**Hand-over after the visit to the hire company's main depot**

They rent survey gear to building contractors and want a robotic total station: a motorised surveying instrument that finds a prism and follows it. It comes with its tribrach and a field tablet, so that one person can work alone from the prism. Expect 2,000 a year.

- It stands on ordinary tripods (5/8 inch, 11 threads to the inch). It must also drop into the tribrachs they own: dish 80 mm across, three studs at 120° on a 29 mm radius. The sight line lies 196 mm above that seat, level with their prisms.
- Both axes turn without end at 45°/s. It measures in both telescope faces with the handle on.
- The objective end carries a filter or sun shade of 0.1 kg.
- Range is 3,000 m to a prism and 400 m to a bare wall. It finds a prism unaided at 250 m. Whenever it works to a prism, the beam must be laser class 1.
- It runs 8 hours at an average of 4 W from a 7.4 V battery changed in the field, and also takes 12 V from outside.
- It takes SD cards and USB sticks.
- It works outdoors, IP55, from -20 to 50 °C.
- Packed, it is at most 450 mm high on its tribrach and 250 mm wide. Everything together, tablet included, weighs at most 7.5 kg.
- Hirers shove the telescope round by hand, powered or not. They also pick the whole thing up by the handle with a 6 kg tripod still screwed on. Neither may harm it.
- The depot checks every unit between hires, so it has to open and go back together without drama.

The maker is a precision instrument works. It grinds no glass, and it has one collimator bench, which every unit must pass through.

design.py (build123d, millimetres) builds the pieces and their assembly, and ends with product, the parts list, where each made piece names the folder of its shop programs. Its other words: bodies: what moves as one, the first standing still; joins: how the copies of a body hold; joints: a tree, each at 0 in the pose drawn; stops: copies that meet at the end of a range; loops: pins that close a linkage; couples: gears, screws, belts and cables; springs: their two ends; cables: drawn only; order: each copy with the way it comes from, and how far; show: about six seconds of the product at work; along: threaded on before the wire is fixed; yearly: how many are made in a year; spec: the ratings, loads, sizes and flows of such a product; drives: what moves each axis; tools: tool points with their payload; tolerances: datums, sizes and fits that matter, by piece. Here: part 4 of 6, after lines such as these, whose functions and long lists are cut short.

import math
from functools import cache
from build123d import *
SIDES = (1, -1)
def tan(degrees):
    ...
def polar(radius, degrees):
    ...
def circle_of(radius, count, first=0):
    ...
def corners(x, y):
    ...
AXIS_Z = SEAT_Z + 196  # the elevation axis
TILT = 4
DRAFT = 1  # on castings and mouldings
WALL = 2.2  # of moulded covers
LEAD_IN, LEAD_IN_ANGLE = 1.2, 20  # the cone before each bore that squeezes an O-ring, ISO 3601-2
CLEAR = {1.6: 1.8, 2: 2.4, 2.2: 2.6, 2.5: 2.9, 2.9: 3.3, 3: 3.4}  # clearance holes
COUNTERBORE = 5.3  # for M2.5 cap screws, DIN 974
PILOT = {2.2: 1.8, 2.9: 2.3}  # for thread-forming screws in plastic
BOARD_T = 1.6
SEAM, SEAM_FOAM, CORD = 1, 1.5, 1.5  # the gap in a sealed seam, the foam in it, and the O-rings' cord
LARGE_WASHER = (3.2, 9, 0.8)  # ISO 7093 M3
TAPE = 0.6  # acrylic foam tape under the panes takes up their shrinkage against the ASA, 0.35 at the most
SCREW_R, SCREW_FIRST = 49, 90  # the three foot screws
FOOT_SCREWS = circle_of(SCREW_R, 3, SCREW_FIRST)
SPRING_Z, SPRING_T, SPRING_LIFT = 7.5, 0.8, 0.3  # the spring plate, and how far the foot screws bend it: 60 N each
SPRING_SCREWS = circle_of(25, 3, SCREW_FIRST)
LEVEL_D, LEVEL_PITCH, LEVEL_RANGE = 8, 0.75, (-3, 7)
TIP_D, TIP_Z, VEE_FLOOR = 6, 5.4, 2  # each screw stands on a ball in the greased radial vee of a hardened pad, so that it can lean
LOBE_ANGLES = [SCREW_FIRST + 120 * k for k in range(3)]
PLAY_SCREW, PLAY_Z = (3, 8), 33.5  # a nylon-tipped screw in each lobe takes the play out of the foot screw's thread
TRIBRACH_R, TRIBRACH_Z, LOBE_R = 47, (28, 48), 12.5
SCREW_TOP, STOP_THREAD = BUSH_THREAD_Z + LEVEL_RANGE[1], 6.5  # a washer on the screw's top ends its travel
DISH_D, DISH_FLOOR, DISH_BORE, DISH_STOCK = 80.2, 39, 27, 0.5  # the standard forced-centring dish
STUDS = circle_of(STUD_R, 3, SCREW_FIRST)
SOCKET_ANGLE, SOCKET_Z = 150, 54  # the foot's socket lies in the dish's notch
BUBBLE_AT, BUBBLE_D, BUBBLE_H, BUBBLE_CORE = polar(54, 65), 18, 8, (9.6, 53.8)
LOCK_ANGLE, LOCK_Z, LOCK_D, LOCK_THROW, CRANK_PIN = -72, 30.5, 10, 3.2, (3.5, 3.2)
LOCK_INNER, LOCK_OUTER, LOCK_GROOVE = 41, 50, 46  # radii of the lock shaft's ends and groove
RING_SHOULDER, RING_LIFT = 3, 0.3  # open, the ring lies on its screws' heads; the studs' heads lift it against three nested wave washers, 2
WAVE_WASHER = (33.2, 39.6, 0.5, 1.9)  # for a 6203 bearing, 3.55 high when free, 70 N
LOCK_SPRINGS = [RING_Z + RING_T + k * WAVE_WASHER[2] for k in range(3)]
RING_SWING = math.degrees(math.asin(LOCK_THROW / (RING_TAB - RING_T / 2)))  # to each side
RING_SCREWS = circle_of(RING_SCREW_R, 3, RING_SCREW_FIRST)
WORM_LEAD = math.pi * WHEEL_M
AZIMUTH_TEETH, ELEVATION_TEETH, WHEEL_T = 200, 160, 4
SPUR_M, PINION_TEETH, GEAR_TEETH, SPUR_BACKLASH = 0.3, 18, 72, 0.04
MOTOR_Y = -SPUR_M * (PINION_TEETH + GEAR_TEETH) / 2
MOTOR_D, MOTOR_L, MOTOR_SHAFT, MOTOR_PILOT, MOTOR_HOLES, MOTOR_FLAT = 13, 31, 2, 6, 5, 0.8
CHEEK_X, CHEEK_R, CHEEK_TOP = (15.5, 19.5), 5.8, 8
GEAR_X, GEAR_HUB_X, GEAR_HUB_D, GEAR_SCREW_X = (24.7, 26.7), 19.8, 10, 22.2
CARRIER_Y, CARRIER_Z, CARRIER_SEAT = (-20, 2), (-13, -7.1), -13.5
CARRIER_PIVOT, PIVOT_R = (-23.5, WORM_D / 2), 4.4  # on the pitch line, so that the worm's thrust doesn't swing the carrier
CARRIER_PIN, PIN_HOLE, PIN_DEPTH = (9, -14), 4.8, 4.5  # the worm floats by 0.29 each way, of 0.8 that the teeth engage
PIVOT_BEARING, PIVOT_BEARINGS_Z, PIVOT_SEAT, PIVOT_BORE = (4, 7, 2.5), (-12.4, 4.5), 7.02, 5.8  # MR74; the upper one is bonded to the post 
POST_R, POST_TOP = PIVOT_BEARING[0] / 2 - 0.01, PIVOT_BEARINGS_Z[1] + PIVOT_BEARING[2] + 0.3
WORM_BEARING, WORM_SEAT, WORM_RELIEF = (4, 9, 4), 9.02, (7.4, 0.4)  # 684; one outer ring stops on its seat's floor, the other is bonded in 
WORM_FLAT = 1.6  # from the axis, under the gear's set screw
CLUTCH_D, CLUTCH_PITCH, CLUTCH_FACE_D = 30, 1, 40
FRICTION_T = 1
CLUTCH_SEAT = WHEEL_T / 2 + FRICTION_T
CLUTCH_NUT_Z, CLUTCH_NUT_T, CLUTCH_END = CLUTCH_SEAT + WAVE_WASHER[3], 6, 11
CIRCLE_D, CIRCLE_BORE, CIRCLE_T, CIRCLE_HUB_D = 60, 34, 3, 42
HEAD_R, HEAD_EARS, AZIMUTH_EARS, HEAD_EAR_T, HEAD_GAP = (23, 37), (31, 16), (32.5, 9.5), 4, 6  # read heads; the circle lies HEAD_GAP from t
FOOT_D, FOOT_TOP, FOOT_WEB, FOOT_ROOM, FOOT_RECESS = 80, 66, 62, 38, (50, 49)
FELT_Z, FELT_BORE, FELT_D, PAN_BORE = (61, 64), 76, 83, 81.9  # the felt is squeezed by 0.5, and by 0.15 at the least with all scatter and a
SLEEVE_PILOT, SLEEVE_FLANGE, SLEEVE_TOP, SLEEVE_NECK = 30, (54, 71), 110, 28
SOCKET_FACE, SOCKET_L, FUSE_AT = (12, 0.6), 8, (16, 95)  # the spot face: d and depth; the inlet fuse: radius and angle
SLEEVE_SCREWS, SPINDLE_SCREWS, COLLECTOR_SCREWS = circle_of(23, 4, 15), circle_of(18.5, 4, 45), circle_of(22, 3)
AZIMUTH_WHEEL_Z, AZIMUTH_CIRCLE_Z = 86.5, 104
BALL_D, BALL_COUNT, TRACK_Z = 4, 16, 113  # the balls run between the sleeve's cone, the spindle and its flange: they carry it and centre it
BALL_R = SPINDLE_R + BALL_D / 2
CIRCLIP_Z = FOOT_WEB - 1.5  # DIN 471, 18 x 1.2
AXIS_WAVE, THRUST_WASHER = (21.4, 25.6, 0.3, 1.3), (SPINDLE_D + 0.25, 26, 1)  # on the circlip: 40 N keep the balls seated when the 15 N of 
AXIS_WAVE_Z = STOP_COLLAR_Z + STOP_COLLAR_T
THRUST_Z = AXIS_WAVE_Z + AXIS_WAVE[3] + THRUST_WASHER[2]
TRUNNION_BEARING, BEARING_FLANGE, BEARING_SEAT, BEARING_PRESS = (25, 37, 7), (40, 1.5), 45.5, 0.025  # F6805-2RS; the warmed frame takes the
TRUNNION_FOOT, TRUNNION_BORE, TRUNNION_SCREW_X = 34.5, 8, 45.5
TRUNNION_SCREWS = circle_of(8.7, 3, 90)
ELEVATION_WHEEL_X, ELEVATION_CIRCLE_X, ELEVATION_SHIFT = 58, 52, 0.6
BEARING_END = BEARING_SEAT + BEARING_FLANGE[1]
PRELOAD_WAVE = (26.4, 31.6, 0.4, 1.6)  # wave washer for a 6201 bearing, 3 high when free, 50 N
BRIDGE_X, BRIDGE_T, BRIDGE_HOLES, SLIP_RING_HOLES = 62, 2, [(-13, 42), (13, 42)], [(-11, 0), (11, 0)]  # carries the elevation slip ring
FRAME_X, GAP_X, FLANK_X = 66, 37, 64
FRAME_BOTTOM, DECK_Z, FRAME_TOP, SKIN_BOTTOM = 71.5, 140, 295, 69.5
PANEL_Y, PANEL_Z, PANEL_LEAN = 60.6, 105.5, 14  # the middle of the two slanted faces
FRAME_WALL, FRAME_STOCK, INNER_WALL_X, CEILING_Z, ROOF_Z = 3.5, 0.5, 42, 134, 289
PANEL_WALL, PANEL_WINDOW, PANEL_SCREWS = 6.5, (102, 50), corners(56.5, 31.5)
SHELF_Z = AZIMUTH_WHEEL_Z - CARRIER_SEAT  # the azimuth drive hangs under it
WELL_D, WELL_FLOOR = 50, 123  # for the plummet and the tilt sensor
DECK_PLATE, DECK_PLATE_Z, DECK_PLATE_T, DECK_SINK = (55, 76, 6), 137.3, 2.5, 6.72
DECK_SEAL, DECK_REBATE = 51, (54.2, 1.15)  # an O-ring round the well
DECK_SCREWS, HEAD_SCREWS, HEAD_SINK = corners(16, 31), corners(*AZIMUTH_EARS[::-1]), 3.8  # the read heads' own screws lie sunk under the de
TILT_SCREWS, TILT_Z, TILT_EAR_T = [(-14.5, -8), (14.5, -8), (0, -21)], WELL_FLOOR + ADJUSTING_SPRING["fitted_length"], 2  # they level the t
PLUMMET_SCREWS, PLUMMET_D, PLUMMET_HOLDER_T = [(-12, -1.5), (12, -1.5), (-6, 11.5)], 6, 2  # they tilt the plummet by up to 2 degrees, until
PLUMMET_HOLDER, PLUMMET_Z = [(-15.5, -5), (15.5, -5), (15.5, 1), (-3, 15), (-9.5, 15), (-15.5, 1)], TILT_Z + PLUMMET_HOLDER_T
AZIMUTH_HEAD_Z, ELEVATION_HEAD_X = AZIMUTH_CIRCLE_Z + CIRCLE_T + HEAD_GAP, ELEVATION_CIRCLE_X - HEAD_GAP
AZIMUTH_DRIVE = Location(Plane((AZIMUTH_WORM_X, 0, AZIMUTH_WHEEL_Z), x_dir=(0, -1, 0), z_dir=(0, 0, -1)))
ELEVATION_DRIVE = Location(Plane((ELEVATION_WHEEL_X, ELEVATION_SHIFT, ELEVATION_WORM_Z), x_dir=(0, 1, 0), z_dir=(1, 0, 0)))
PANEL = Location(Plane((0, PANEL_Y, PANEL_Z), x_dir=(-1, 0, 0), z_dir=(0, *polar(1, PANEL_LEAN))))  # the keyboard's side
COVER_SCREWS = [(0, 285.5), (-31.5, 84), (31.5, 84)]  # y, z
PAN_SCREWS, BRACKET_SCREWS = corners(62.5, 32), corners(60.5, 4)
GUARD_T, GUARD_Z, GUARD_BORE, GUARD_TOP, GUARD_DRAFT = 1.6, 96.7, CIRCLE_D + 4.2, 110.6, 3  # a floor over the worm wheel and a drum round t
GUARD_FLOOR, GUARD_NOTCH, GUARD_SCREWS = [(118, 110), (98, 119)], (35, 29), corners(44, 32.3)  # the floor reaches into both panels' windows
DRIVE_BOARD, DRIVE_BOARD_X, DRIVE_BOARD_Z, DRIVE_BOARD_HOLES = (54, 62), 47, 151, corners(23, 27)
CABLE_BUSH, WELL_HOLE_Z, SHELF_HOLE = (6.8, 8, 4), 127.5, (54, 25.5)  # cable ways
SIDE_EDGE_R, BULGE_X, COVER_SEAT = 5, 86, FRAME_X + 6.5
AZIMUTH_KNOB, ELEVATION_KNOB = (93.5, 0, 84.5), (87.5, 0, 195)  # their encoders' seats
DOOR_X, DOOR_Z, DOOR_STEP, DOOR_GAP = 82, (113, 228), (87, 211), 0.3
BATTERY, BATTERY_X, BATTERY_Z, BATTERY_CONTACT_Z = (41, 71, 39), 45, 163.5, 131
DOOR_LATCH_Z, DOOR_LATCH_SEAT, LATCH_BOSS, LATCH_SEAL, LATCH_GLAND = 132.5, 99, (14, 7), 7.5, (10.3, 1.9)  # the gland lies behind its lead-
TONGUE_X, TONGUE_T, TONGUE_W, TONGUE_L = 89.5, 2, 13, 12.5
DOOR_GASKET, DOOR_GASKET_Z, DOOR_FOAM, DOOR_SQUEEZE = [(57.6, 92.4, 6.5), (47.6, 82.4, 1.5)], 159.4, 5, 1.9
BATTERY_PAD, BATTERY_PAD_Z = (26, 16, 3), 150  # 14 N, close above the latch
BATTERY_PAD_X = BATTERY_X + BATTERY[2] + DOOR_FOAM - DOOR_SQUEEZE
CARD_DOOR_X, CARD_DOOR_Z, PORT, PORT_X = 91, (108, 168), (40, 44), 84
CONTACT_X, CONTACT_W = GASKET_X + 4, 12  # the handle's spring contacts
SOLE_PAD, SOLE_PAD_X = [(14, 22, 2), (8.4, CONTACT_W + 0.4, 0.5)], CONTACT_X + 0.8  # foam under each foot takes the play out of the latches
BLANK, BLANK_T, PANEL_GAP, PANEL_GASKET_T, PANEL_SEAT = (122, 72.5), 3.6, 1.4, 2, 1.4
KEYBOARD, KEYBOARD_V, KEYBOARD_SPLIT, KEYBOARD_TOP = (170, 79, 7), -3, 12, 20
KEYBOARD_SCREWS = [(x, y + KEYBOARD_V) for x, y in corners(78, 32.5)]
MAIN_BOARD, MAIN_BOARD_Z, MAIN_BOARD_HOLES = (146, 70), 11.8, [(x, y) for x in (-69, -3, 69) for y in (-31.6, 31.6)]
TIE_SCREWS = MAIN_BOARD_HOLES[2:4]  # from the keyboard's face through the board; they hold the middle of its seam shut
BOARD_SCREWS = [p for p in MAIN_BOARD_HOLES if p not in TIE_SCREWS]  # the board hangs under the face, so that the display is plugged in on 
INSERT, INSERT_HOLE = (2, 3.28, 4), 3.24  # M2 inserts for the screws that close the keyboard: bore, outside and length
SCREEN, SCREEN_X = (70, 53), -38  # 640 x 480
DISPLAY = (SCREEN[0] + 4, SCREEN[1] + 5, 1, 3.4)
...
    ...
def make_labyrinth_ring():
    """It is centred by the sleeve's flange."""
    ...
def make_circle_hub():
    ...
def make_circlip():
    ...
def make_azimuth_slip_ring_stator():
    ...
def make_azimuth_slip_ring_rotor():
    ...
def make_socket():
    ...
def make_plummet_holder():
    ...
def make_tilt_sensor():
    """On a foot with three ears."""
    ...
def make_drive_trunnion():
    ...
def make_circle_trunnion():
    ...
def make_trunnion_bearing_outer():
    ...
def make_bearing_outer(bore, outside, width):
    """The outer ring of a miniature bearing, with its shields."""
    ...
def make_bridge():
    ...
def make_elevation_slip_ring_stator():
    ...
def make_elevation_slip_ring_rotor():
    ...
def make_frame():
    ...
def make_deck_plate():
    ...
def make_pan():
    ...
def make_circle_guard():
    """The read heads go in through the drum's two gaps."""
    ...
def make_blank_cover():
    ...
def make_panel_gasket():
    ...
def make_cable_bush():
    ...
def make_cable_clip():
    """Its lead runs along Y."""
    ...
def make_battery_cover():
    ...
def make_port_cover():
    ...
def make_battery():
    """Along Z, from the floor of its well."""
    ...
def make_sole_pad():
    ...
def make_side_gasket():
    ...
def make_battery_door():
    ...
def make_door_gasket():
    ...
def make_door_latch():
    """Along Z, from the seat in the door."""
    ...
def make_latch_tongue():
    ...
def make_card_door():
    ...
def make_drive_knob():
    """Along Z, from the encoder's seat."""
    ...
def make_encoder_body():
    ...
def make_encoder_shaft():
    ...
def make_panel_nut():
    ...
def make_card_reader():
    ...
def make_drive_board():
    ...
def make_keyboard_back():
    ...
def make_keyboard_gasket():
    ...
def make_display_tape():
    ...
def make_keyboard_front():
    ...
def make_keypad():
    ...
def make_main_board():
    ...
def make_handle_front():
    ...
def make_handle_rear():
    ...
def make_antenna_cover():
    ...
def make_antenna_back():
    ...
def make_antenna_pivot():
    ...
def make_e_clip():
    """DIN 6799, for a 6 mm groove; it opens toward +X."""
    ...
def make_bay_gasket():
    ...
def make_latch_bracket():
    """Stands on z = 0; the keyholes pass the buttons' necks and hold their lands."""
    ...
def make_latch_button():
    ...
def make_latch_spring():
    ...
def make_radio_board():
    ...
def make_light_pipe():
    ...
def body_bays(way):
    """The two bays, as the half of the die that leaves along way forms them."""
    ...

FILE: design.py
@cache
def body_casting():
    with BuildPart() as body:
        for way in (UP, DOWN):
            pad(BODY[0], BODY[1] + 1.4, 2, BODY_Z, way=way, draft=BODY_DRAFT)
        add([body_bays(s) for s in SIDES], mode=CUT)
    return body.part


@cache
def make_telescope_body():
    with BuildPart() as body:
        add(body_casting())
        for s in SIDES:
            block((-40, 40), (s * BODY_Y, s * 60), (-40, 40), CUT)
            rod(TRUNNION_BEARING[0] + 0.02, 3, (s * TRUNNION_FOOT, 0, 0), (s, 0, 0), CUT)
            rod(3, 6.5, [(s * TRUNNION_FOOT, y, z) for y, z in TRUNNION_SCREWS], (-s, 0, 0), CUT)
            rod(2.5, 7.5, on(s * BODY_Z, CAP_SCREWS), (0, 0, -s), CUT)
        rod(CABLE_BUSH[1], 8, (-BODY_X, 0, 0), RIGHT, CUT)  # cable way
        rod(CELL_D, 6.5, (0, -BODY_Y, 0), BACK, CUT)
        rod(GUIDE_D, 8, (0, BULKHEAD_Y[0] - 1, 0), BACK, CUT)
        rod(GUIDE_FLANGE[0] + 1, 2, (0, BULKHEAD_Y[0], 0), FRONT, CUT)
        rod(CAM_BORE, 2, (0, BULKHEAD_Y[1], 0), BACK, CUT)
        rod(CAM_BORE, 6.5, (0, BODY_Y, 0), FRONT, CUT)
        seal_mouth(CAM_BORE, (0, BODY_Y, 0), FRONT)
        rod(2.5, 7, [(x, BULKHEAD_Y[0], -z) for x, z in GUIDE_SCREWS], BACK, CUT)
        rod(2.5, 8, on(LEDGE_Z, LEDGES), mode=CUT)
        rod(2.5, 7.5, on(BODY_Z, LEDGES[::2]), DOWN, CUT)
        rod(2.5, 5, (0, CELL_SCREW_Y, BODY_Z), DOWN, CUT)
    return body.part


@cache
def cap_body(inset):
    shoulder = BODY_Z + CAP_FLANGE - inset
    with BuildPart() as body:
        for width, length in (CAP_NOSE, CAP_CHEEKS):
            with BuildPart(mode=Mode.PRIVATE) as tier:
                drop = 0.3 * (width > CAP_NOSE[0])
                pad(width - 2 * inset + 0.4, length - 2 * inset + 0.4, 4 - inset, CAP_TOP_Z - BODY_Z - inset - drop, (0, 0, BODY_Z), draft=CAP_DRAFT)
                fillet(tier.edges().group_by(Axis.Z)[-1], 3.2 - inset)
            add(tier.part)
        pad(BODY[0] - 2 * inset, BODY[1] - 2 * inset, 2.5 - inset, shoulder - BODY_Z, (0, 0, BODY_Z), draft=DRAFT)
    return body.part


def cap_seam():
    """The gasket's room; inside it the screws' bosses stand on the body."""
    width, length, radius = CAP_GASKET[1]
    with BuildPart() as seam:
        flat_gasket((2 * width, 2 * length, 0), (width - 0.2, length - 0.2, radius), SEAM)
    return Pos(0, 0, BODY_Z) * seam.part


def make_cap_gasket():
    with BuildPart() as gasket:
        flat_gasket(*CAP_GASKET, SEAM_FOAM)
    return gasket.part


def cap_shell():
    add(cap_body(0))
    add(cap_body(2), mode=CUT)
    rod(COUNTERBORE + 2.6, CAP_FLANGE - 1, on(BODY_Z, CAP_SCREWS))
    add(cap_seam(), mode=CUT)
    rod(COUNTERBORE, 2.5, on(BODY_Z + CAP_FLANGE, CAP_SCREWS), DOWN, CUT)
    rod(CLEAR[2.5], CAP_FLANGE, on(BODY_Z, CAP_SCREWS), mode=CUT)
    rod(5, 6, on(CAP_TOP_Z - 1, SIGHT_SCREWS), DOWN, draft=DRAFT)
    rod(PILOT[2.2] + 0.08, 5.8, on(CAP_TOP_Z, SIGHT_SCREWS), DOWN, CUT, 0.5)


def make_lower_cap():
    with BuildPart() as cap:
        cap_shell()
    return cap.part


def window_plane():
    return Location(Plane((0, -CAP_NOSE[1] / 2 - 0.2 + (WINDOW_Z - BODY_Z) * tan(CAP_DRAFT), WINDOW_Z), x_dir=RIGHT, z_dir=(0, *polar(1, 180 - CAP_DRAFT))))


def window_opening():
    with BuildPart() as opening:
        pad(WINDOW[0] + 0.6, WINDOW[1] + 0.6, 1.8, 20, (0, 0, -1))  # with room for the silicone round the pane
        pad(WINDOW[0] - 2.6, WINDOW[1] - 2.6, 1, 2, way=DOWN)
    return window_plane() * opening.part


def make_upper_cap():
    with BuildPart() as cap:
        cap_shell()
        add(window_opening(), mode=CUT)
    return cap.part


def make_sight():
    with BuildPart() as sight:
        rod(SIGHT_D, SIGHT_L, (0, -SIGHT_L / 2, SIGHT_Z), BACK)
        block((0.5, 3.5), (-9, 9), (CAP_TOP_Z, SIGHT_Z - 2))
        block((0.5, 12), (-9, 9), (CAP_TOP_Z, CAP_TOP_Z + SIGHT_FOOT))
        rod(CLEAR[2.2], SIGHT_FOOT, on(CAP_TOP_Z, SIGHT_SCREWS), mode=CUT)
        rod(SIGHT_D - 2, SIGHT_L, (0, -SIGHT_L / 2, SIGHT_Z), BACK, CUT)
    return sight.part


def make_objective_cell():
    with BuildPart() as cell:
        turned(OBJECTIVE_CELL)
        rod(DOG_HOLE, CELL_D, (0, 0, CELL_SCREW_Y), FRONT, CUT)
    return cell.part


def make_lens_ring():
    with BuildPart() as ring:
        turned(LENS_RING)
        rod(1.2, 1.5, on(LENS_RING[0][1], LENS_RING_HOLES), mode=CUT)
    return ring.part


def make_objective():
    (front, back), radius = LENS_Y, LENS_D / 2
    with BuildPart() as lens:
        with BuildSketch(Plane.XZ):
            with BuildLine():
                RadiusArc((0, front - 4), (radius - 2.2, front), -67)
                Polyline((radius - 2.2, front), (radius, front), (radius, back), (0, back), (0, front - 4))
            make_face()
        revolve(axis=Axis.Z)
    return lens.part


def make_emitter_mirror():
    with BuildPart() as mirror_cell:
        rod(10, 17, (0, 0, LENS_Y[1]))
        rod(7, 3, (0, 0, LENS_Y[1]), mode=CUT)
        rod(5, 6, (0, 0, RANGING_LASER_Y), BACK, CUT)
    return mirror_cell.part


def make_guide_tube():
    with BuildPart() as tube:
        turned(GUIDE_TUBE)
        rod(CLEAR[2.5], BULKHEAD_Y[0], on(0, GUIDE_SCREWS), mode=CUT)
        with BuildSketch(Plane.XZ.offset(5)):
            with Locations((0, FOCUS_Y)):
                SlotCenterToCenter(FOCUS_LEAD - 0.05, FOCUS_PIN[0] + 0.06, rotation=90)  # its ends stop the focus
        extrude(amount=GUIDE_D, mode=CUT)
    return tube.part


@cache
def make_cam_tube():
    half, inner = CAM_GROOVE / 2, GUIDE_D / 2 - 0.5
    with BuildPart() as tube:
        turned(CAM_TUBE)
        helical_groove([(inner, -half), (CAM_GROOVE_R, -half), (CAM_GROOVE_R, half), (inner, half)], FOCUS_LEAD, CAM_START, 2.4)
        for z, angle, way in CAM_TIPS:
            with BuildSketch(Plane.XY.offset(z + way * CAM_TRIM[1] / 4)) as trim:
                SlotArc(Edge.make_circle(CAM_TRIM_R, Plane.XY, *sorted((angle, angle + way * CAM_TRIM_ANGLE))), CAM_TRIM[0])
            extrude(trim.sketch, amount=CAM_TRIM[1] / 2, both=True, mode=CUT)
    return tube.part


def make_focus_cell():
    with BuildPart() as cell:
        turned(FOCUS_CELL)
        rod(FOCUS_PIN[0] + 0.03, GUIDE_D, (0, 0, FOCUS_Y), FRONT, CUT)
        rod(PLUNGER[0] + 0.03, GUIDE_D, (0, 0, PLUNGER_Y), BACK, CUT)
    return cell.part


def make_plunger():
    """Its ball, pressed in by 0.3, reaches z = 0."""
    d, length, ball = PLUNGER
    with BuildPart() as plunger:
        rod(d, length, (0, 0, -0.4), DOWN)
        with Locations((0, 0, -ball / 2)):
            Sphere(ball / 2)
    return plunger.part


def make_focus_ring():
    low, high = FOCUS_RING_Y
    with BuildPart() as ring:
        rod(FOCUS_RING_D, high - low + 1.5, (0, 0, low), draft=DRAFT)
        fillet(ring.edges().group_by(Axis.Z)[-1], 3)
        flutes(FOCUS_RING_D / 2, 60, 1.6, 0.45, low, high + 1.5)
        rod(FOCUS_RING_D - 6, high - low - 1.5, (0, 0, low), mode=CUT, draft=DRAFT)
        rod(CAM_D + 5, high - low - 1, (0, 0, high - 1), DOWN, draft=DRAFT)
        rod(CAM_D + 0.36, high - low - 0.1, (0, 0, low), mode=CUT, draft=0.55)
        turned([(0, CAM_ENDS[1]), (MOUNT_D / 2 + 0.4, CAM_ENDS[1]), (MOUNT_D / 2 + 0.4, high + 0.8), (MOUNT_D / 2 + 2, high + 0.8), (MOUNT_D / 2 + 4.5, high + 1.5), (0, high + 1.5)], CUT)  # the dished face
        turned([(20.7, high + 1.5), (21, high + 1.25), (21.3, high + 1.5)], CUT)  # a fine line round it
    return ring.part


def make_eyepiece_mount():
    with BuildPart() as mount:
        turned(EYEPIECE_MOUNT)
        for way in (RIGHT, BACK, LEFT, FRONT):
            rod(2, MOUNT_D, (0, 0, RETICLE_SCREW_Y), way, CUT)
    return mount.part


def make_reticle_cell():
    with BuildPart() as cell:
        turned(RETICLE_CELL)
    return cell.part


def make_eyepiece_ring():
    """The screw-off cover of the reticle's screws."""
    with BuildPart() as ring:
        turned(EYEPIECE_RING)
        dimples(SCALLOPS, SCALLOP_D, EYEPIECE_RING_Y[1] - SCALLOP_DEPTH + SCALLOP_D / 2, 1)
    return ring.part


def make_eyepiece_sleeve():
    with BuildPart() as sleeve:
        turned([(DIOPTRE_D / 2, MOUNT_END - 3.5), (EYEPIECE_THREAD / 2, MOUNT_END - 3.5, 0.4), (EYEPIECE_THREAD / 2, MOUNT_END), (MOUNT_NOSE / 2, MOUNT_END), (MOUNT_NOSE / 2, SLEEVE_END), (DIOPTRE_D / 2, SLEEVE_END)])
    return sleeve.part


def make_eyepiece():
    shoulder = SLEEVE_END + DIOPTRE_PITCH / 2
    with BuildPart() as barrel:
        turned([(4, GUIDE_END + 2), (DIOPTRE_D / 2, GUIDE_END + 2, 0.4), (DIOPTRE_D / 2, shoulder), (BARREL_D / 2, shoulder), (BARREL_D / 2, GRIP_END - 3, 0.4), (3.5, GRIP_END - 3), (3.5, GRIP_END - 5), (4, GRIP_END - 5)])
    return barrel.part


def make_eyepiece_grip():
    low = EYEPIECE_RING_Y[1] + 0.6
    with BuildPart() as grip:
        turned([(BARREL_D / 2 + 0.13, low), (GRIP_D / 2, low), (GRIP_D / 2 - 0.2, DIMPLE_Y), (GRIP_D / 2 - 1.1, GRIP_END, 0.3), (7.5, GRIP_END), (4, GRIP_END - 1.6), (4, GRIP_END - 3), (BARREL_D / 2 + 0.03, GRIP_END - 3)])
        dimples(DIMPLES, DIMPLE_D, DIMPLE_Y, 4, DRAFT)
    return grip.part


def make_optics_plate():
    width, length, thick = OPTICS_PLATE
    with BuildPart() as plate:
        pad(width, length, 4, thick, (0, OPTICS_PLATE_Y, LEDGE_Z), DOWN)
        rod(CLEAR[2.5], thick, on(LEDGE_Z, LEDGES), DOWN, CUT)
        rod(CLEAR[2], thick, on(LEDGE_Z, LASER_SCREWS), DOWN, CUT)
        rod(RECEIVER_SEAT, thick, (0, SPLITTER_Y, LEDGE_Z), DOWN, CUT)
        rod(BEAM_HOLE, thick, (0, RANGING_LASER_Y, LEDGE_Z), DOWN, CUT)
        rod(CABLE_BUSH[1], thick, on(LEDGE_Z, OPTICS_HOLES), DOWN, CUT)
    return plate.part


def make_laser_holder():
    thick = OPTICS_PLATE[2]
    with BuildPart() as holder:
        extrude(outline_on(Plane.XY.offset(LASER_HOLDER_Z - thick), LASER_HOLDER, 2), amount=thick)
        rod(LASER_D, thick, (0, RANGING_LASER_Y, LASER_HOLDER_Z), DOWN, CUT)
        rod(2, thick, on(LASER_HOLDER_Z, LASER_SCREWS), DOWN, CUT)
    return holder.part


def make_beam_switch():
    """About the beam; its slide runs along X."""
    length, width, thick = BEAM_SLIDE
    with BuildPart() as case:
        pad(*BEAM_SWITCH[:2], 1, BEAM_SWITCH[2])
        pad(length + BEAM_STROKE, width + 0.1, 0, thick + 0.1, (0, 0, (BEAM_SWITCH[2] - thick - 0.1) / 2), mode=CUT)
        rod(BEAM_HOLE + 0.5, BEAM_SWITCH[2], mode=CUT)
    return case.part


def make_beam_slide():
    length, width, thick = BEAM_SLIDE
    with BuildPart() as blade:
        pad(length, width, 0, thick, (-BEAM_STROKE / 2, 0, 0))
        rod(BEAM_FILTER[0], thick, [(0, 0, 0), (-BEAM_STROKE, 0, 0)], mode=CUT)
    return blade.part


def make_receiver():
    """Its flange seats on z = 0."""
    pilot = RECEIVER_SEAT / 2 - 0.3
    with BuildPart() as can:
        turned([(0, 0), (11.5, 0), (11.5, -1.5), (pilot, -1.5, 0.3), (pilot, 0), (SPLITTER / 2, 0), (SPLITTER / 2, 9), (RECEIVER_NECK / 2, 12), (RECEIVER_NECK / 2, RECEIVER_L), (0, RECEIVER_L)])
    return can.part


def make_camera_tube():
    with BuildPart() as tube:
        turned(CAMERA_TUBE)
    return tube.part


def make_module(d, length, back):
    """A laser, light or receiver in its can, with a flange that seats on z = 0."""
    with BuildPart() as can:
        turned([(0, -length), (d / 2 - 0.02, -length, 0.3), (d / 2 - 0.02, 0), (d / 2 + 1, 0), (d / 2 + 1, back), (0, back)])
        rod(0.7 * d, 1.5, (0, 0, -length), mode=CUT)
    return can.part


def make_standoff():
    with BuildPart() as standoff:
        hexagon(5, STANDOFF_L, STANDOFF_L, ADD)
        rod(2.5, 6, way=DOWN)
        rod(2.5, 7, (0, 0, STANDOFF_L), DOWN, CUT)
    return standoff.part


def make_ranging_board():
    with BuildPart() as board:
        pad(RANGING_BOARD[0], RANGING_BOARD[1] + RANGING_TAIL, 2, BOARD_T, (0, -RANGING_TAIL / 2, 0))
        rod(2.7, BOARD_T, [(x, OPTICS_PLATE_Y - y, 0) for x, y in LEDGES], mode=CUT)
    return board.part


def make_shield():
    """A hat section over the ranging board's parts, standing on z = 0."""
    inner, outer, t = SHIELD_INNER, RANGING_BOARD[0] / 2, SHIELD_T
    with BuildPart() as shield:
        with BuildSketch(Plane.XZ) as section:
            with BuildLine():
                Polyline(*mirrored([(outer, t), (inner + t, t), (inner + t, SHIELD_H)]), *mirrored([(outer, 0), (inner, 0), (inner, SHIELD_H - t)])[::-1], close=True)
            make_face()
            for x, z, radius in ((inner + t, t, t), (inner, 0, 2 * t), (inner + t, SHIELD_H, 2 * t), (inner, SHIELD_H - t, t)):
                fillet([v for v in section.vertices() if math.dist((abs(v.X), v.Y), (x, z)) < 0.01], radius)
        extrude(amount=SHIELD_L / 2, both=True)
        rod(CLEAR[2.5], t, [(x, OPTICS_PLATE_Y - y, 0) for x, y in LEDGES], mode=CUT)
        rod(SHIELD_HOLE[1], t, (SHIELD_HOLE[0], 0, SHIELD_H), DOWN, CUT)
    return shield.part


def make_search_block():
    front, back = SEARCH_Y
    with BuildPart() as carrier:
        block((-SEARCH_FOOT_W / 2, SEARCH_FOOT_W / 2), SEARCH_Y, (BODY_Z, BODY_Z + SEARCH_FOOT))
        block((-SEARCH_W / 2, SEARCH_W / 2), SEARCH_Y, (BODY_Z, SEARCH_TOP))
        for x, z, d in SEARCH_BORES.values():
            rod(d, back - front, (x, front, z), BACK, CUT)
        rod(CLEAR[2.5], SEARCH_FOOT, on(BODY_Z, LEDGES[::2]), mode=CUT)
    return carrier.part


def make_fan_lens():
    with BuildPart() as lens:
        with BuildSketch():
            with BuildLine():
                ThreePointArc((-9.5, -1), (0, -4.5), (9.5, -1))
                Polyline((9.5, -1), (9.5, 0), (-9.5, 0), (-9.5, -1))
            make_face()
        extrude(amount=10, both=True)
    return lens.part


def make_camera():
    with BuildPart() as camera:
        rod(CAMERA_D, 5)
        rod(CAMERA_D - 2.5, 5, mode=CUT)
        pad(16, 16, 1, 4, (0, 0, 5))
    return camera.part


# ---------------------------------------------------------------- Tablet


def tablet_outline(inset, z=0):
    x, y = TABLET[0] / 2 - inset, TABLET[1] / 2 - inset
    with BuildSketch(Plane.XY.offset(z)) as outline:
        with BuildLine():
            for s in SIDES:
                ThreePointArc((s * x, s * (y - TABLET_CROWN)), (0, s * y), (-s * x, s * (y - TABLET_CROWN)))
                Line((-s * x, s * (y - TABLET_CROWN)), (-s * x, s * (TABLET_CROWN - y)))
        make_face()
        fillet(outline.vertices(), TABLET_CORNER - inset)
    return Sketch([f if f.normal_at().Z > 0 else -f for f in outline.sketch.faces()])


@cache
def tablet_half(inset, way):
    """The skin in front of (way = 1) or behind (way = -1) the case's seam."""
    reach, radius = (-TABLET_SPLIT, TABLET_EDGES[0]) if way > 0 else (TABLET[2] + TABLET_SPLIT, TABLET_EDGES[1])
    with BuildPart() as half:
        extrude(tablet_outline(inset), amount=reach - inset, taper=DRAFT)
        fillet(half.edges().group_by(Axis.Z)[-1], radius - inset)
    return Pos(0, 0, TABLET_SPLIT) * Rot(90 - 90 * way, 0, 0) * half.part


def make_tablet_front():
    ledge = GLASS_Z - 2.2
    with BuildPart() as front:
        add(tablet_half(0, 1))
        extrude(tablet_outline(TABLET_WALL, TABLET_SPLIT), amount=ledge - TABLET_SPLIT, taper=DRAFT, mode=CUT)
        extrude(tablet_outline(TABLET_RIM, GLASS_Z - TAPE), amount=TAPE - GLASS_Z, mode=CUT)
        pad(4, 3, 1, 2.2, (0, 0.3 - TABLET[1] / 2, 0), DOWN, CUT, 3 * DRAFT)  # the microphone's notch
        pad(TABLET_SCREEN[0] + 0.6, TABLET_SCREEN[1] + 0.6, 1, 3, (0, TABLET_SCREEN_Y, ledge), mode=CUT)
        pad(16, 4, 1, 3, (0, KEY_STRIP_Y, ledge), mode=CUT)  # for the keys' tail
        rod(6.2, 3, (*TABLET_CAMERA, ledge), mode=CUT)
        rod(6.4, 12, on(ledge, TABLET_SCREWS), DOWN, draft=0.6)
        rod(PILOT[2.9] + 0.1, 11, on(ledge - 12, TABLET_SCREWS), mode=CUT, draft=0.5)
    return front.part


def make_tablet_back():
    floor, meet = TABLET_WALL - TABLET[2], GLASS_Z - 14.2
    with BuildPart() as room:
        add(tablet_half(TABLET_WALL, -1))
        rod(10.4, meet + TABLET[2], on(-TABLET[2], TABLET_SCREWS), mode=CUT, draft=DRAFT)
        rod(5.2, TABLET_BOARD_Z - floor, on(floor, TABLET_BOARD_SCREWS), mode=CUT, draft=DRAFT)
    with BuildPart() as back:
        add(tablet_half(0, -1))
        add(room.part, mode=CUT)
        pad(200, 300, 0, SEAM, (0, 0, TABLET_SPLIT), DOWN, CUT)  # for the gasket; the bosses are its stops
        pad(*CHARGE_MOUTH, TABLET_WALL, (*CHARGE_AT, -TABLET[2]), mode=CUT)
        rod(1.6, TABLET_WALL, [(SPEAKER_AT[0] + x, SPEAKER_AT[1], -TABLET[2]) for x in (-8, -4, 0, 4, 8)], mode=CUT)
        rod(6.6, TABLET[2] + GLASS_Z - 15.7, on(-TABLET[2] - 1, TABLET_SCREWS), mode=CUT, draft=DRAFT)
        rod(CLEAR[2.9], 3, on(meet, TABLET_SCREWS), DOWN, CUT)
        rod(PILOT[2.2] + 0.1, 6, on(TABLET_BOARD_Z, TABLET_BOARD_SCREWS), DOWN, CUT, 0.5)
    return back.part


def make_tablet_gasket():
    with BuildPart() as gasket:
        extrude(tablet_outline(0.05), amount=SEAM_FOAM)
        extrude(tablet_outline(3.2), amount=SEAM_FOAM, mode=CUT)
    return gasket.part


def make_charge_socket():
    """USB type C, standing on the inside of the wall."""
    width, height, radius = CHARGE_MOUTH
    with BuildPart() as socket:
        pad(14, 8, 1.5, 6)
        pad(width - 0.2, height - 0.2, radius - 0.1, TABLET_WALL, way=DOWN)
        pad(8.34, 2.56, 1.25, 6.2, (0, 0, -TABLET_WALL), mode=CUT)
    return socket.part


def bumper_zone(side):
    block((side * BUMPER_REACH[0], side * 80), (BUMPER_REACH[1], 120), (-40, 10), KEEP)


def bumper(side):
    """The upper corner on that side; turned half round it serves the opposite lower corner."""
    add([tablet_half(-BUMPER_T, way) for way in SIDES])
    bumper_zone(side)
    add([tablet_half(0, way) for way in SIDES], mode=CUT)
    extrude(tablet_outline(TABLET_RIM, -1), amount=5, mode=CUT)
    rod(7, 2.5, (side * TABLET_SCREWS[0][0], TABLET_SCREWS[0][1], -TABLET[2] - 2), mode=CUT)  # lets a driver through to the case's screw


def make_right_bumper():
    with BuildPart() as corner:
        bumper(1)
    return corner.part


def make_left_bumper():
    with BuildPart() as corner:
        bumper(-1)
    return corner.part


def make_touch_panel():
    with BuildPart() as panel:
        extrude(tablet_outline(TABLET_RIM + 0.5, GLASS_Z), amount=GLASS_T)
        pad(*TABLET_SCREEN, 0, GLASS_T, (0, TABLET_SCREEN_Y, GLASS_Z), mode=CUT)
        pad(*KEY_STRIP, 1.5, GLASS_T, (0, KEY_STRIP_Y, GLASS_Z), mode=CUT)
        rod(6, GLASS_T, (*TABLET_CAMERA, GLASS_Z), mode=CUT)
        rod(1.5, 0.6, [*[(x, 93, GLASS_Z + GLASS_T) for x in (-44, -40, -36)], (TABLET_CAMERA[0] - 1, 85, GLASS_Z + GLASS_T)], DOWN, CUT)  # indicators, light sensor
    return panel.part


def make_panel_tape():
    with BuildPart() as tape:
        extrude(tablet_outline(TABLET_RIM + 0.5), amount=TAPE)
        pad(TABLET_SCREEN[0] + 0.6, TABLET_SCREEN[1] + 0.6, 1, TAPE, (0, TABLET_SCREEN_Y, 0), mode=CUT)
        pad(16, 4, 1, TAPE, (0, KEY_STRIP_Y, 0), mode=CUT)
        rod(6.2, TAPE, (*TABLET_CAMERA, 0), mode=CUT)
    return tape.part


def make_display_bed():
    with BuildPart() as bed:
        pad(*TABLET_SCREEN, 0, TABLET_DISPLAY[2])
        pad(*TABLET_DISPLAY[:2], 0, TABLET_DISPLAY[2], mode=CUT)
    return bed.part


def make_key_strip():
    top = GLASS_Z + GLASS_T - 0.3
    with BuildPart() as strip:
        pad(KEY_STRIP[0] - 0.2, KEY_STRIP[1] - 0.2, 1.5, GLASS_T - 0.3, (0, KEY_STRIP_Y, GLASS_Z))
        pad(11, 12, 2, 0.7, [(s * x, KEY_STRIP_Y, top) for s in SIDES for x in (19.5, 32.5, 45.5)], draft=30)
        pad(6, 4.5, 1.5, 0.7, [(x, KEY_STRIP_Y + y, top) for x, y in ((-8, 0), (8, 0), (0, 4.8), (0, -4.8))], draft=30)
    return strip.part


def make_tablet_board():
    with BuildPart() as board:
        extrude(outline_on(Plane.XY.offset(TABLET_BOARD_Z), [(-48, 17), (39, 17), (39, -76), (53.5, -76), (53.5, 72), (48, 84), (-48, 84)], 2), amount=1.2)
        pad(62, 44, 2, 2.5, (0, 52, TABLET_BOARD_Z + 1.2))  # shield can
        rod(CLEAR[2.2], 1.2, on(TABLET_BOARD_Z, TABLET_BOARD_SCREWS), mode=CUT)
    return board.part


# ---------------------------------------------------------------- Places


def at(point, way=UP):
    return facing(point, way).location


def each(piece, points, way=UP, place=Location()):
    """Copies of a screw or pin at several points, all with their Z along way."""
    return [place * at(point, way) * piece for point in points]


def lift(z):
    return Pos(0, 0, z)


HALF_TURN = Rot(0, 0, 180)
ALONG_X = at((0, 0, 0), RIGHT)  # Z along +X, Y up
LOCK = Rot(0, 0, LOCK_ANGLE) * lift(LOCK_Z) * ALONG_X * Rot(0, 0, -90)
SOCKET = Rot(0, 0, SOCKET_ANGLE) * at((FOOT_D / 2 - SOCKET_FACE[1], 0, SOCKET_Z), RIGHT)

FUSE = Rot(0, 0, FUSE_AT[1]) * Pos(FUSE_AT[0], 0, FOOT_RECESS[1])
LOBES = [Rot(0, 0, angle) * Pos(SCREW_R, 0, 0) for angle in LOBE_ANGLES]
RIGHT_AXIS = lift(AXIS_Z) * ALONG_X
LEFT_AXIS = HALF_TURN * RIGHT_AXIS
TELESCOPE = lift(AXIS_Z) * Rot(-TILT, 0, 0)
UNDERSIDE = TELESCOPE * Rot(180, 0, 0)
OPTIC = TELESCOPE * Rot(-90, 0, 0)
TRUNNIONS = [TELESCOPE * ALONG_X, TELESCOPE * HALF_TURN * ALONG_X]
RANGING = TELESCOPE * Pos(0, OPTICS_PLATE_Y, LEDGE_Z - OPTICS_PLATE[2] - STANDOFF_L) * Rot(180, 0, 0)
CUBE_TOP = TELESCOPE * Pos(0, SPLITTER_Y, LEDGE_Z + SPLITTER)
BAY_WALL = TELESCOPE * Pos(-BAY_X, 0, 0) * Rot(0, -DRAFT, 0)
BLANK_PANEL = HALF_TURN * PANEL
DRIVES = [AZIMUTH_DRIVE, ELEVATION_DRIVE]
PIVOTS = [drive * Pos(*CARRIER_PIVOT) for drive in DRIVES]
WORMS = [drive * ALONG_X for drive in DRIVES]
MOTORS = [drive * Pos(0, MOTOR_Y, 0) * ALONG_X for drive in DRIVES]
PINIONS = [motor * Rot(0, 0, 180 / PINION_TEETH) for motor in MOTORS]
CLUTCHES = [lift(AZIMUTH_WHEEL_Z), RIGHT_AXIS * lift(ELEVATION_WHEEL_X)]
KNOBS = [HALF_TURN * at(AZIMUTH_KNOB, RIGHT), at(ELEVATION_KNOB, RIGHT)]
DOOR_LATCH = HALF_TURN * at((DOOR_LATCH_SEAT, 0, DOOR_LATCH_Z), RIGHT)
BUTTONS = [at((a * BUTTON_AT[0], 0, BUTTON_AT[1]), (0, b, 0)) for a, b in corners(1, 1)]
ANTENNA = HALF_TURN * at((ANTENNA_X, 0, TUBE_Z), BACK)
DIPOLE = (-50, -ANTENNA_BACK_Y[1] - 3, TUBE_Z)
HANDLE_SCREW_SPOTS = [(s * x, half, z) for x, z, half in HANDLE_SCREWS for s in SIDES]
DRIVE_BOARD_PLACE = at((DRIVE_BOARD_X, 0, DRIVE_BOARD_Z), RIGHT)
KEYBOARD_PLACE = PANEL * Pos(0, KEYBOARD_V, 0)
CABLE_BUSHES = [at((0, WELL_D / 2 - 0.5, WELL_HOLE_Z), BACK), TELESCOPE * at((-TRUNNION_FOOT + 0.2, 0, 0), RIGHT), *[TELESCOPE * at(p, DOWN) for p in on(LEDGE_Z, OPTICS_HOLES)], at((*SHELF_HOLE, SHELF_Z + 0.5))]
CABLE_CLIPS = {  # they hold the leads in the uprights off the glass circle and the gears
    "elevation head 1": at((-INNER_WALL_X, 23, 208), LEFT), "elevation head 2": at((-INNER_WALL_X, -23, 208), LEFT), "telescope": at((-BRIDGE_X - BRIDGE_T, 17, 222), LEFT),
    "handle": at((WALL - DOOR_STEP[0], 20, 226), RIGHT) * HALF_TURN, "knob": at((ELEVATION_KNOB[0], 0, 182), LEFT), "knob's slack": at((PORT_X - WALL, -10, 118.7), LEFT) * Rot(0, 0, -90)}
BEAM = TELESCOPE * Pos(0, RANGING_LASER_Y, LEDGE_Z - OPTICS_PLATE[2] - BEAM_SWITCH[2] / 2)
IN_SEAM = lift(-(SEAM + SEAM_FOAM) / 2)  # a gasket, from its seam's upper face
M3X8, M3X10, M25X6, M25X10 = (3, 8), (3, 10), (2.5, 6), (2.5, 10)


def tablet_place():
    leaning = BLANK_PANEL * Pos(TABLET_X, 0, BLANK_T + TABLET[2])
    lowest = (leaning * HALF_TURN * make_right_bumper()).bounding_box().min.Z
    return leaning * Pos(0, -lowest / polar(1, PANEL_LEAN)[0], 0)


TABLET_PLACE = tablet_place()
TABLET_SCREEN_PLACE = TABLET_PLACE * Pos(0, TABLET_SCREEN_Y, GLASS_Z + GLASS_T - TABLET_DISPLAY[2])

if __name__ == "__main__":
    assembly = Compound(children=[
        Location() * make_base_plate(),  # Base plate-1
        Location() * make_tripod_nut(),  # Tripod nut-1
        *[lobe * make_vee_pad() for lobe in LOBES],  # Vee pad
        Location() * make_spring_plate(),  # Spring plate-1
        *each(make_cap_screw(*M3X8), on(SPRING_Z + SPRING_T, SPRING_SCREWS)),  # Spring plate screw
        *each(make_foot_screw(), on(0, FOOT_SCREWS)),  # Foot screw
        *each(make_ball(TIP_D), on(TIP_Z, FOOT_SCREWS)),  # Foot ball
        *each(make_ring(*LARGE_WASHER), on(SCREW_TOP, FOOT_SCREWS)),  # Stop washer
        *each(make_cap_screw(3, 6), on(SCREW_TOP + LARGE_WASHER[2], FOOT_SCREWS)),  # Stop screw
        *each(make_foot_knob(), on(0, FOOT_SCREWS)),  # Foot knob
        *[lobe * make_foot_bush() for lobe in LOBES],  # Foot bush
        *[lobe * at((LEVEL_D / 2 + PLAY_SCREW[1], 0, PLAY_Z), RIGHT) * make_tipped_screw(*PLAY_SCREW, (2, 1)) for lobe in LOBES],  # Play screw
        *each(make_foot_cap(), on(0, FOOT_SCREWS)),  # Foot cap
        Location() * make_tribrach_body(),  # Tribrach body-1
        *each(make_bubble(), BUBBLES := [(*BUBBLE_AT, TRIBRACH_Z[1] - BUBBLE_H), (0, 0, DECK_Z + 1.5 - BUBBLE_H)]),  # Bubble mount
        *each(make_ring(0, 12.9, 4.6), BUBBLES, place=lift(3)),  # Bubble vial
        Rot(0, 0, LOCK_ANGLE + RING_SWING) * make_lock_ring(),  # Lock ring-1
        *each(make_shoulder_screw(RING_SHOULDER), on(DISH_FLOOR, RING_SCREWS), DOWN),  # Lock ring screw
        *[lift(z) * make_wave_washer(*WAVE_WASHER) for z in LOCK_SPRINGS],  # Lock spring
        LOCK * make_lock_shaft(),  # Lock shaft-1
        LOCK * make_lock_knob(),  # Lock knob-1
        at((*polar(LOCK_GROOVE, LOCK_ANGLE), LOCK_Z - 7.5), DOWN) * make_set_screw(2.5, 4),  # Lock set screw-1
        Location() * make_foot(),  # Foot-1
        *each(make_stud(), on(0, STUDS)),  # Stud
        SOCKET * make_socket(),  # Power socket-1
        FUSE * make_slab(4.5, 10, 1, 9),  # Inlet fuse-1
        lift(FELT_Z[0]) * make_ring(FELT_BORE, FELT_D, FELT_Z[1] - FELT_Z[0]),  # Foot seal-1
        Location() * make_sleeve(),  # Axis sleeve-1
        *each(make_cap_screw(*M3X10), on(SLEEVE_FLANGE[1], SLEEVE_SCREWS)),  # Sleeve screw
        Location() * make_labyrinth_ring(),  # Labyrinth ring-1
        CLUTCHES[0] * make_azimuth_wheel(),  # Azimuth wheel-1
        CLUTCHES[1] * Rot(0, 0, 360 * ELEVATION_SHIFT / (WORM_LEAD * ELEVATION_TEETH)) * make_elevation_wheel(),  # Elevation wheel-1
        *[c * lift(z) * make_ring(CLUTCH_D + 0.2, CLUTCH_FACE_D, FRICTION_T) for c in CLUTCHES for z in (-CLUTCH_SEAT, WHEEL_T / 2)],  # Friction washer
        *[c * lift(CLUTCH_SEAT) * make_wave_washer(*WAVE_WASHER) for c in CLUTCHES],  # Clutch spring
        *[c * lift(CLUTCH_NUT_Z) * make_clutch_nut() for c in CLUTCHES],  # Clutch nut
        Location() * make_circle_hub(),  # Circle hub-1
        *[p * make_ring(CIRCLE_BORE, CIRCLE_D, CIRCLE_T) for p in (lift(AZIMUTH_CIRCLE_Z), LEFT_AXIS * lift(ELEVATION_CIRCLE_X))],  # Encoder circle
        *each(make_ball(BALL_D), on(TRACK_Z - BALL_D / 2, circle_of(BALL_R, BALL_COUNT))),  # Ball
        Location() * make_spindle(),  # Spindle-1
        *each(make_cap_screw(*M3X10), on(TRACK_Z, SPINDLE_SCREWS), DOWN),  # Spindle screw
        lift(CIRCLIP_Z) * make_circlip(),  # Spindle circlip-1
        Location() * make_stop_collar(),  # Stop collar-1
        lift(AXIS_WAVE_Z) * make_wave_washer(*AXIS_WAVE),  # Axis spring-1
        lift(THRUST_Z - THRUST_WASHER[2]) * make_ring(*THRUST_WASHER),  # Thrust washer-1
        Location() * make_azimuth_slip_ring_stator(),  # Azimuth slip ring stator-1
        Location() * make_azimuth_slip_ring_rotor(),  # Azimuth slip ring rotor-1
        *each(make_cap_screw(*M25X6), on(FOOT_RECESS[1] - 1.5, COLLECTOR_SCREWS), DOWN),  # Slip ring screw
        lift(FOOT_RECESS[1] - 2.5) * make_ring(0, 10, 1),  # Plummet window-1
        Location() * make_frame(),  # Frame-1
        Location() * make_circle_guard(),  # Circle guard-1
        *each(make_pan_screw(2.5, 8), on(GUARD_Z, GUARD_SCREWS), DOWN),  # Guard screw
        lift(TILT_Z) * make_plummet_holder(),  # Plummet holder-1
        lift(PLUMMET_Z) * make_module(PLUMMET_D, 8, 2),  # Laser plummet-1
        *each(make_cap_screw(2, 10), on(PLUMMET_Z, PLUMMET_SCREWS)),  # Plummet screw
        *[place * make_cable_bush() for place in CABLE_BUSHES],  # Cable bush
        *[place * make_cable_clip() for place in CABLE_CLIPS.values()],  # Cable clip
        lift(TILT_Z) * make_tilt_sensor(),  # Tilt sensor-1
        *each(make_cap_screw(2, 10), on(TILT_Z + TILT_EAR_T, TILT_SCREWS)),  # Tilt screw
        *[place * Pos(p) * make_adjusting_spring() for place, points in ((lift(WELL_FLOOR), TILT_SCREWS + PLUMMET_SCREWS), (TELESCOPE * lift(LASER_HOLDER_Z), LASER_SCREWS)) for p in points],  # Adjusting spring
        lift(DECK_PLATE_Z - DECK_REBATE[1] / 2) * make_o_ring(DECK_SEAL),  # Deck seal-1
        lift(DECK_PLATE_Z) * make_deck_plate(),  # Deck plate-1
        *each(make_countersunk_screw(3, 8), on(DECK_PLATE_Z + DECK_PLATE_T, DECK_SCREWS)),  # Deck screw
        *each(make_cap_screw(3, 25), on(DECK_PLATE_Z - HEAD_SINK, HEAD_SCREWS)),  # Azimuth head screw
        *[lift(AZIMUTH_HEAD_Z) * Rot(0, 0, a) * Rot(180, 0, 0) * make_read_head(AZIMUTH_EARS, 3) for a in (90, 270)],  # Azimuth encoder head
        *[LEFT_AXIS * lift(ELEVATION_HEAD_X) * Rot(0, 0, a) * make_read_head(HEAD_EARS, CLEAR[2.5]) for a in (0, 180)],  # Elevation encoder head
        *each(make_cap_screw(2.5, 8), on(ELEVATION_HEAD_X + HEAD_EAR_T, corners(*HEAD_EARS)), place=LEFT_AXIS),  # Head screw
        *[d * make_worm_carrier() for d in DRIVES],  # Worm carrier
        *[p * make_pivot_post() for p in PIVOTS],  # Pivot post
        *[p * lift(z) * make_bearing_outer(*PIVOT_BEARING) for p in PIVOTS for z in PIVOT_BEARINGS_Z],  # Pivot bearing outer
        *[p * lift(z) * make_ring(PIVOT_BEARING[0], 4.95, PIVOT_BEARING[2]) for p in PIVOTS for z in PIVOT_BEARINGS_Z],  # Pivot bearing inner
        *[p * lift(POST_TOP) * make_cap_screw(2.5, 25) for p in PIVOTS],  # Pivot screw
        *[d * Pos(*CARRIER_PIN, CARRIER_SEAT - PIN_DEPTH) * make_dowel(4, 10) for d in DRIVES],  # Carrier pin
        *[d * at((CARRIER_PIN[0], CARRIER_PIN[1] + 2, sum(CARRIER_Z) / 2), BACK) * make_mesh_spring() for d in DRIVES],  # Mesh spring
        *[w * make_worm() for w in WORMS],  # Worm
        *[w * lift(z) * make_bearing_outer(*WORM_BEARING) for w in WORMS for z in (-CHEEK_X[1], CHEEK_X[0])],  # Worm bearing outer
        *[w * lift(z) * make_ring(WORM_BEARING[0], 5.6, WORM_BEARING[2]) for w in WORMS for z in (-CHEEK_X[1], CHEEK_X[0])],  # Worm bearing inner
        *[w * make_worm_gear() for w in WORMS],  # Spur gear
        *[w * at((WORM_FLAT + 3, 0, GEAR_SCREW_X), RIGHT) * make_set_screw(2, 3) for w in WORMS],  # Gear set screw
        *[m * lift(CHEEK_X[0]) * make_motor_stator() for m in MOTORS],  # Motor stator
        *[p * lift(CHEEK_X[0]) * make_motor_rotor() for p in PINIONS],  # Motor rotor
        *[m * Pos(0, s * MOTOR_HOLES, CHEEK_X[1]) * make_cap_screw(1.6, 6) for m in MOTORS for s in SIDES],  # Motor screw
        *[p * make_pinion() for p in PINIONS],  # Pinion
        *[p * at((MOTOR_FLAT + 2, 0, GEAR_SCREW_X), RIGHT) * make_set_screw(1.6, 2) for p in PINIONS],  # Pinion set screw
        Location() * make_pan(),  # Bottom pan-1
        *each(make_pan_screw(2.5, 8), on(SKIN_BOTTOM, PAN_SCREWS), DOWN),  # Pan screw
        *[a * lift(BEARING_END - TRUNNION_BEARING[2]) * make_trunnion_bearing_outer() for a in (RIGHT_AXIS, LEFT_AXIS)],  # Trunnion bearing outer
        *[a * lift(BEARING_END - TRUNNION_BEARING[2]) * make_ring(TRUNNION_BEARING[0], 28.8, TRUNNION_BEARING[2]) for a in TRUNNIONS],  # Trunnion bearing inner
        *[a * lift(GAP_X + 0.4) * make_ring(24.8, 37.5, 2) for a in (RIGHT_AXIS, LEFT_AXIS)],  # Trunnion seal
        TRUNNIONS[0] * make_drive_trunnion(),  # Drive trunnion-1
        TRUNNIONS[1] * make_circle_trunnion(),  # Circle trunnion-1
        TRUNNIONS[1] * lift(BEARING_END) * make_wave_washer(*PRELOAD_WAVE),  # Preload washer-1
        *[screw for t in TRUNNIONS for screw in each(make_cap_screw(3, 16), on(TRUNNION_SCREW_X, TRUNNION_SCREWS), place=t)],  # Trunnion screw
        LEFT_AXIS * lift(BRIDGE_X) * make_bridge(),  # Slip ring bridge-1
        *each(make_cap_screw(*M25X6), on(BRIDGE_X + BRIDGE_T, BRIDGE_HOLES), place=LEFT_AXIS),  # Bridge screw
        LEFT_AXIS * make_elevation_slip_ring_stator(),  # Elevation slip ring stator-1
        TRUNNIONS[1] * make_elevation_slip_ring_rotor(),  # Elevation slip ring rotor-1
        *each(make_cap_screw(2, 4), on(BRIDGE_X + BRIDGE_T + 2, SLIP_RING_HOLES), place=LEFT_AXIS),  # Stator screw
        DRIVE_BOARD_PLACE * make_drive_board(),  # Drive board-1
        *each(make_cap_screw(*M25X6), on(BOARD_T, DRIVE_BOARD_HOLES), place=DRIVE_BOARD_PLACE),  # Drive board screw
        *[side * make_side_gasket() for side in (Location(), HALF_TURN)],  # Side gasket
        Location() * make_port_cover(),  # Port cover-1
        HALF_TURN * make_battery_cover(),  # Battery cover-1
        *[at((s * COVER_SEAT, *p), (s, 0, 0)) * make_cap_screw(3, 12) for s in SIDES for p in COVER_SCREWS],  # Cover screw
        *[k * make_encoder_body() for k in KNOBS],  # Knob encoder body
        *[k * make_encoder_shaft() for k in KNOBS],  # Knob encoder shaft
        *[k * lift(WALL) * make_panel_nut() for k in KNOBS],  # Knob encoder nut
        *[k * make_drive_knob() for k in KNOBS],  # Drive knob
        at((PORT_X, 0, sum(CARD_DOOR_Z) / 2), RIGHT) * make_card_reader(),  # Card reader-1
        Location() * make_card_door(),  # Card door-1
        HALF_TURN * at((BATTERY_X, 0, BATTERY_Z), RIGHT) * make_battery(),  # Battery-1
        at((-BATTERY_X, 0, BATTERY_CONTACT_Z), RIGHT) * make_slab(17.9, 4.9, 0, 2.8),  # Battery contacts-1
        HALF_TURN * make_battery_door(),  # Battery door-1
        at((DOOR_SQUEEZE / 2 - DOOR_X, 0, DOOR_GASKET_Z), LEFT) * make_door_gasket(),  # Door gasket-1
        at((-BATTERY_PAD_X - DOOR_SQUEEZE / 2, 0, BATTERY_PAD_Z), RIGHT) * make_slab(*BATTERY_PAD, DOOR_FOAM),  # Battery pad-1
        DOOR_LATCH * lift(-LEAD_IN - LATCH_GLAND[1] / 2) * make_o_ring(LATCH_SEAL),  # Latch seal-1
        DOOR_LATCH * make_door_latch(),  # Door latch-1
        DOOR_LATCH * lift(TONGUE_X - DOOR_LATCH_SEAT) * make_latch_tongue(),  # Latch tongue-1
        (TONGUE_WASHER := DOOR_LATCH * at((0, 0, TONGUE_X - DOOR_LATCH_SEAT), DOWN)) * make_ring(*LARGE_WASHER),  # Tongue washer-1
        TONGUE_WASHER * lift(LARGE_WASHER[2]) * make_pan_screw(2.9, 9.5),  # Tongue screw-1
        *[side * make_panel_gasket() for side in (PANEL, BLANK_PANEL)],  # Panel gasket
        BLANK_PANEL * make_blank_cover(),  # Blank cover-1
        *[screw for side in (PANEL, BLANK_PANEL) for screw in each(make_pan_screw(2.5, 5), on(PANEL_SEAT, PANEL_SCREWS), place=side)],  # Panel screw
        PANEL * make_keyboard_back(),  # Keyboard back-1
        *each(make_ring(*INSERT), on(KEYBOARD_SPLIT - INSERT[2], KEYBOARD_SCREWS) + on(MAIN_BOARD_Z - INSERT[2], [(x, y + KEYBOARD_V) for x, y in TIE_SCREWS]), place=PANEL),  # Keyboard insert
        KEYBOARD_PLACE * lift(MAIN_BOARD_Z) * make_main_board(),  # Main board-1
        *each(make_pan_screw(2.2, 6.5), on(MAIN_BOARD_Z, BOARD_SCREWS), DOWN, KEYBOARD_PLACE),  # Main board screw
        KEYBOARD_PLACE * lift(KEYBOARD_SPLIT) * IN_SEAM * make_keyboard_gasket(),  # Keyboard gasket-1
        PANEL * make_keypad(),  # Keypad-1
        KEYBOARD_PLACE * Pos(SCREEN_X, 0, KEYBOARD_TOP - WALL - TAPE) * make_display_tape(),  # Display tape-1
        KEYBOARD_PLACE * Pos(SCREEN_X, 0, KEYBOARD_TOP - WALL - TAPE - DISPLAY[3]) * make_slab(*DISPLAY),  # Display-1
        PANEL * make_keyboard_front(),  # Keyboard front-1
        *each(make_cap_screw(2, 8), on(KEYBOARD_TOP - 5.5, KEYBOARD_SCREWS), place=PANEL),  # Keyboard screw
        *each(make_cap_screw(2, 12), on(KEYBOARD_TOP - 1, TIE_SCREWS), place=KEYBOARD_PLACE),  # Tie screw
        *each(make_latch_bracket(), [(s * BUTTON_AT[0], 0, FRAME_TOP) for s in SIDES]),  # Latch bracket
        *each(make_cap_screw(*M3X8), on(FRAME_TOP + BRACKET_T, BRACKET_SCREWS)),  # Bracket screw
        *[b * make_latch_button() for b in BUTTONS],  # Latch button
        *[b * lift(-LATCH_SPRING["fitted_length"] / 2) * make_latch_spring() for b in BUTTONS[::2]],  # Latch spring
        Location() * make_handle_rear(),  # Handle rear shell-1
        HALF_TURN * make_handle_front(),  # Handle front shell-1
        HALF_TURN * make_antenna_cover(),  # Antenna cover-1
        HALF_TURN * make_antenna_back(),  # Antenna back-1
        at(DIPOLE, RIGHT) * make_ring(0, 6, 118),  # Antenna-1
        ANTENNA * make_antenna_pivot(),  # Antenna pivot-1
        ANTENNA * lift((PLINTH_Y - ANTENNA_GLAND[1] + ANTENNA_BACK_Y[0]) / 2) * make_o_ring(ANTENNA_SEAL),  # Antenna seal-1
        ANTENNA * lift(CLIP_Y) * make_e_clip(),  # Antenna clip-1
        at((0, -SEAM_FOAM / 2, sum(BAR_Z) / 2), BACK) * make_bay_gasket(),  # Radio gasket-1
        *[side * Pos(SOLE_PAD_X, 0, FRAME_TOP + SEAM) * IN_SEAM * make_sole_pad() for side in (Location(), HALF_TURN)],  # Sole pad
        *[at((x, -half, z), BACK) * make_ring(2.5, SPACER_D, 2 * half) for x, half, z in HANDLE_SCREW_SPOTS[:4]],  # Long spacer
        *[at((x, -half, z), BACK) * make_ring(2.5, SPACER_D, 2 * half) for x, half, z in HANDLE_SCREW_SPOTS[4:]],  # Short spacer
        *[at((x, s * (half + 2), z), (0, s, 0)) * make_cap_screw(2.5, 8) for s in SIDES for x, half, z in HANDLE_SCREW_SPOTS],  # Handle screw
        lift(TUBE_Z - 3) * make_radio_board(),  # Radio board-1
        *each(make_light_pipe(), [(x, TUBE_Y + TUBE_D / 2 - SCOOP_DEPTH, TUBE_Z) for x in INDICATORS], BACK),  # Light pipe

        *[at((-CONTACT_X, 0, FRAME_TOP), way) * make_slab(7.9, CONTACT_W - 0.1, 0, 4) for way in (DOWN, UP)],  # Handle contacts
        TELESCOPE * make_telescope_body(),  # Telescope body-1
        TELESCOPE * make_upper_cap(),  # Upper cap-1
        UNDERSIDE * make_lower_cap(),  # Lower cap-1
        *[side * lift(BODY_Z + SEAM) * IN_SEAM * make_cap_gasket() for side in (TELESCOPE, UNDERSIDE)],  # Cap gasket
        *[screw for side in (TELESCOPE, UNDERSIDE) for screw in each(make_cap_screw(2.5, 8), on(BODY_Z + CAP_FLANGE - 2.5, CAP_SCREWS), place=side)],  # Cap screw
        TELESCOPE * window_plane() * lift(-1) * make_slab(*WINDOW, 1.5, 1),  # Search window-1
        *[side * make_sight() for side in (TELESCOPE, UNDERSIDE)],  # Sight
        *[side * at((0, 0.5 - SIGHT_L / 2, SIGHT_Z), BACK) * make_ring(0, SIGHT_D - 2, SIGHT_L - 1) for side in (TELESCOPE, UNDERSIDE)],  # Sight lens
        *[screw for side in (TELESCOPE, UNDERSIDE) for screw in each(make_pan_screw(2.2, 6.5), on(CAP_TOP_Z + SIGHT_FOOT, SIGHT_SCREWS), place=side)],  # Sight screw
        OPTIC * make_objective_cell(),  # Objective cell-1
        TELESCOPE * Pos(0, CELL_SCREW_Y, CELL_D / 2 + 4 - CELL_DOG[1]) * make_tipped_screw(2.5, 4, CELL_DOG),  # Cell set screw-1
        OPTIC * make_objective(),  # Objective lens-1
        OPTIC * make_lens_ring(),  # Lens ring-1
        OPTIC * make_emitter_mirror(),  # Emitter mirror-1
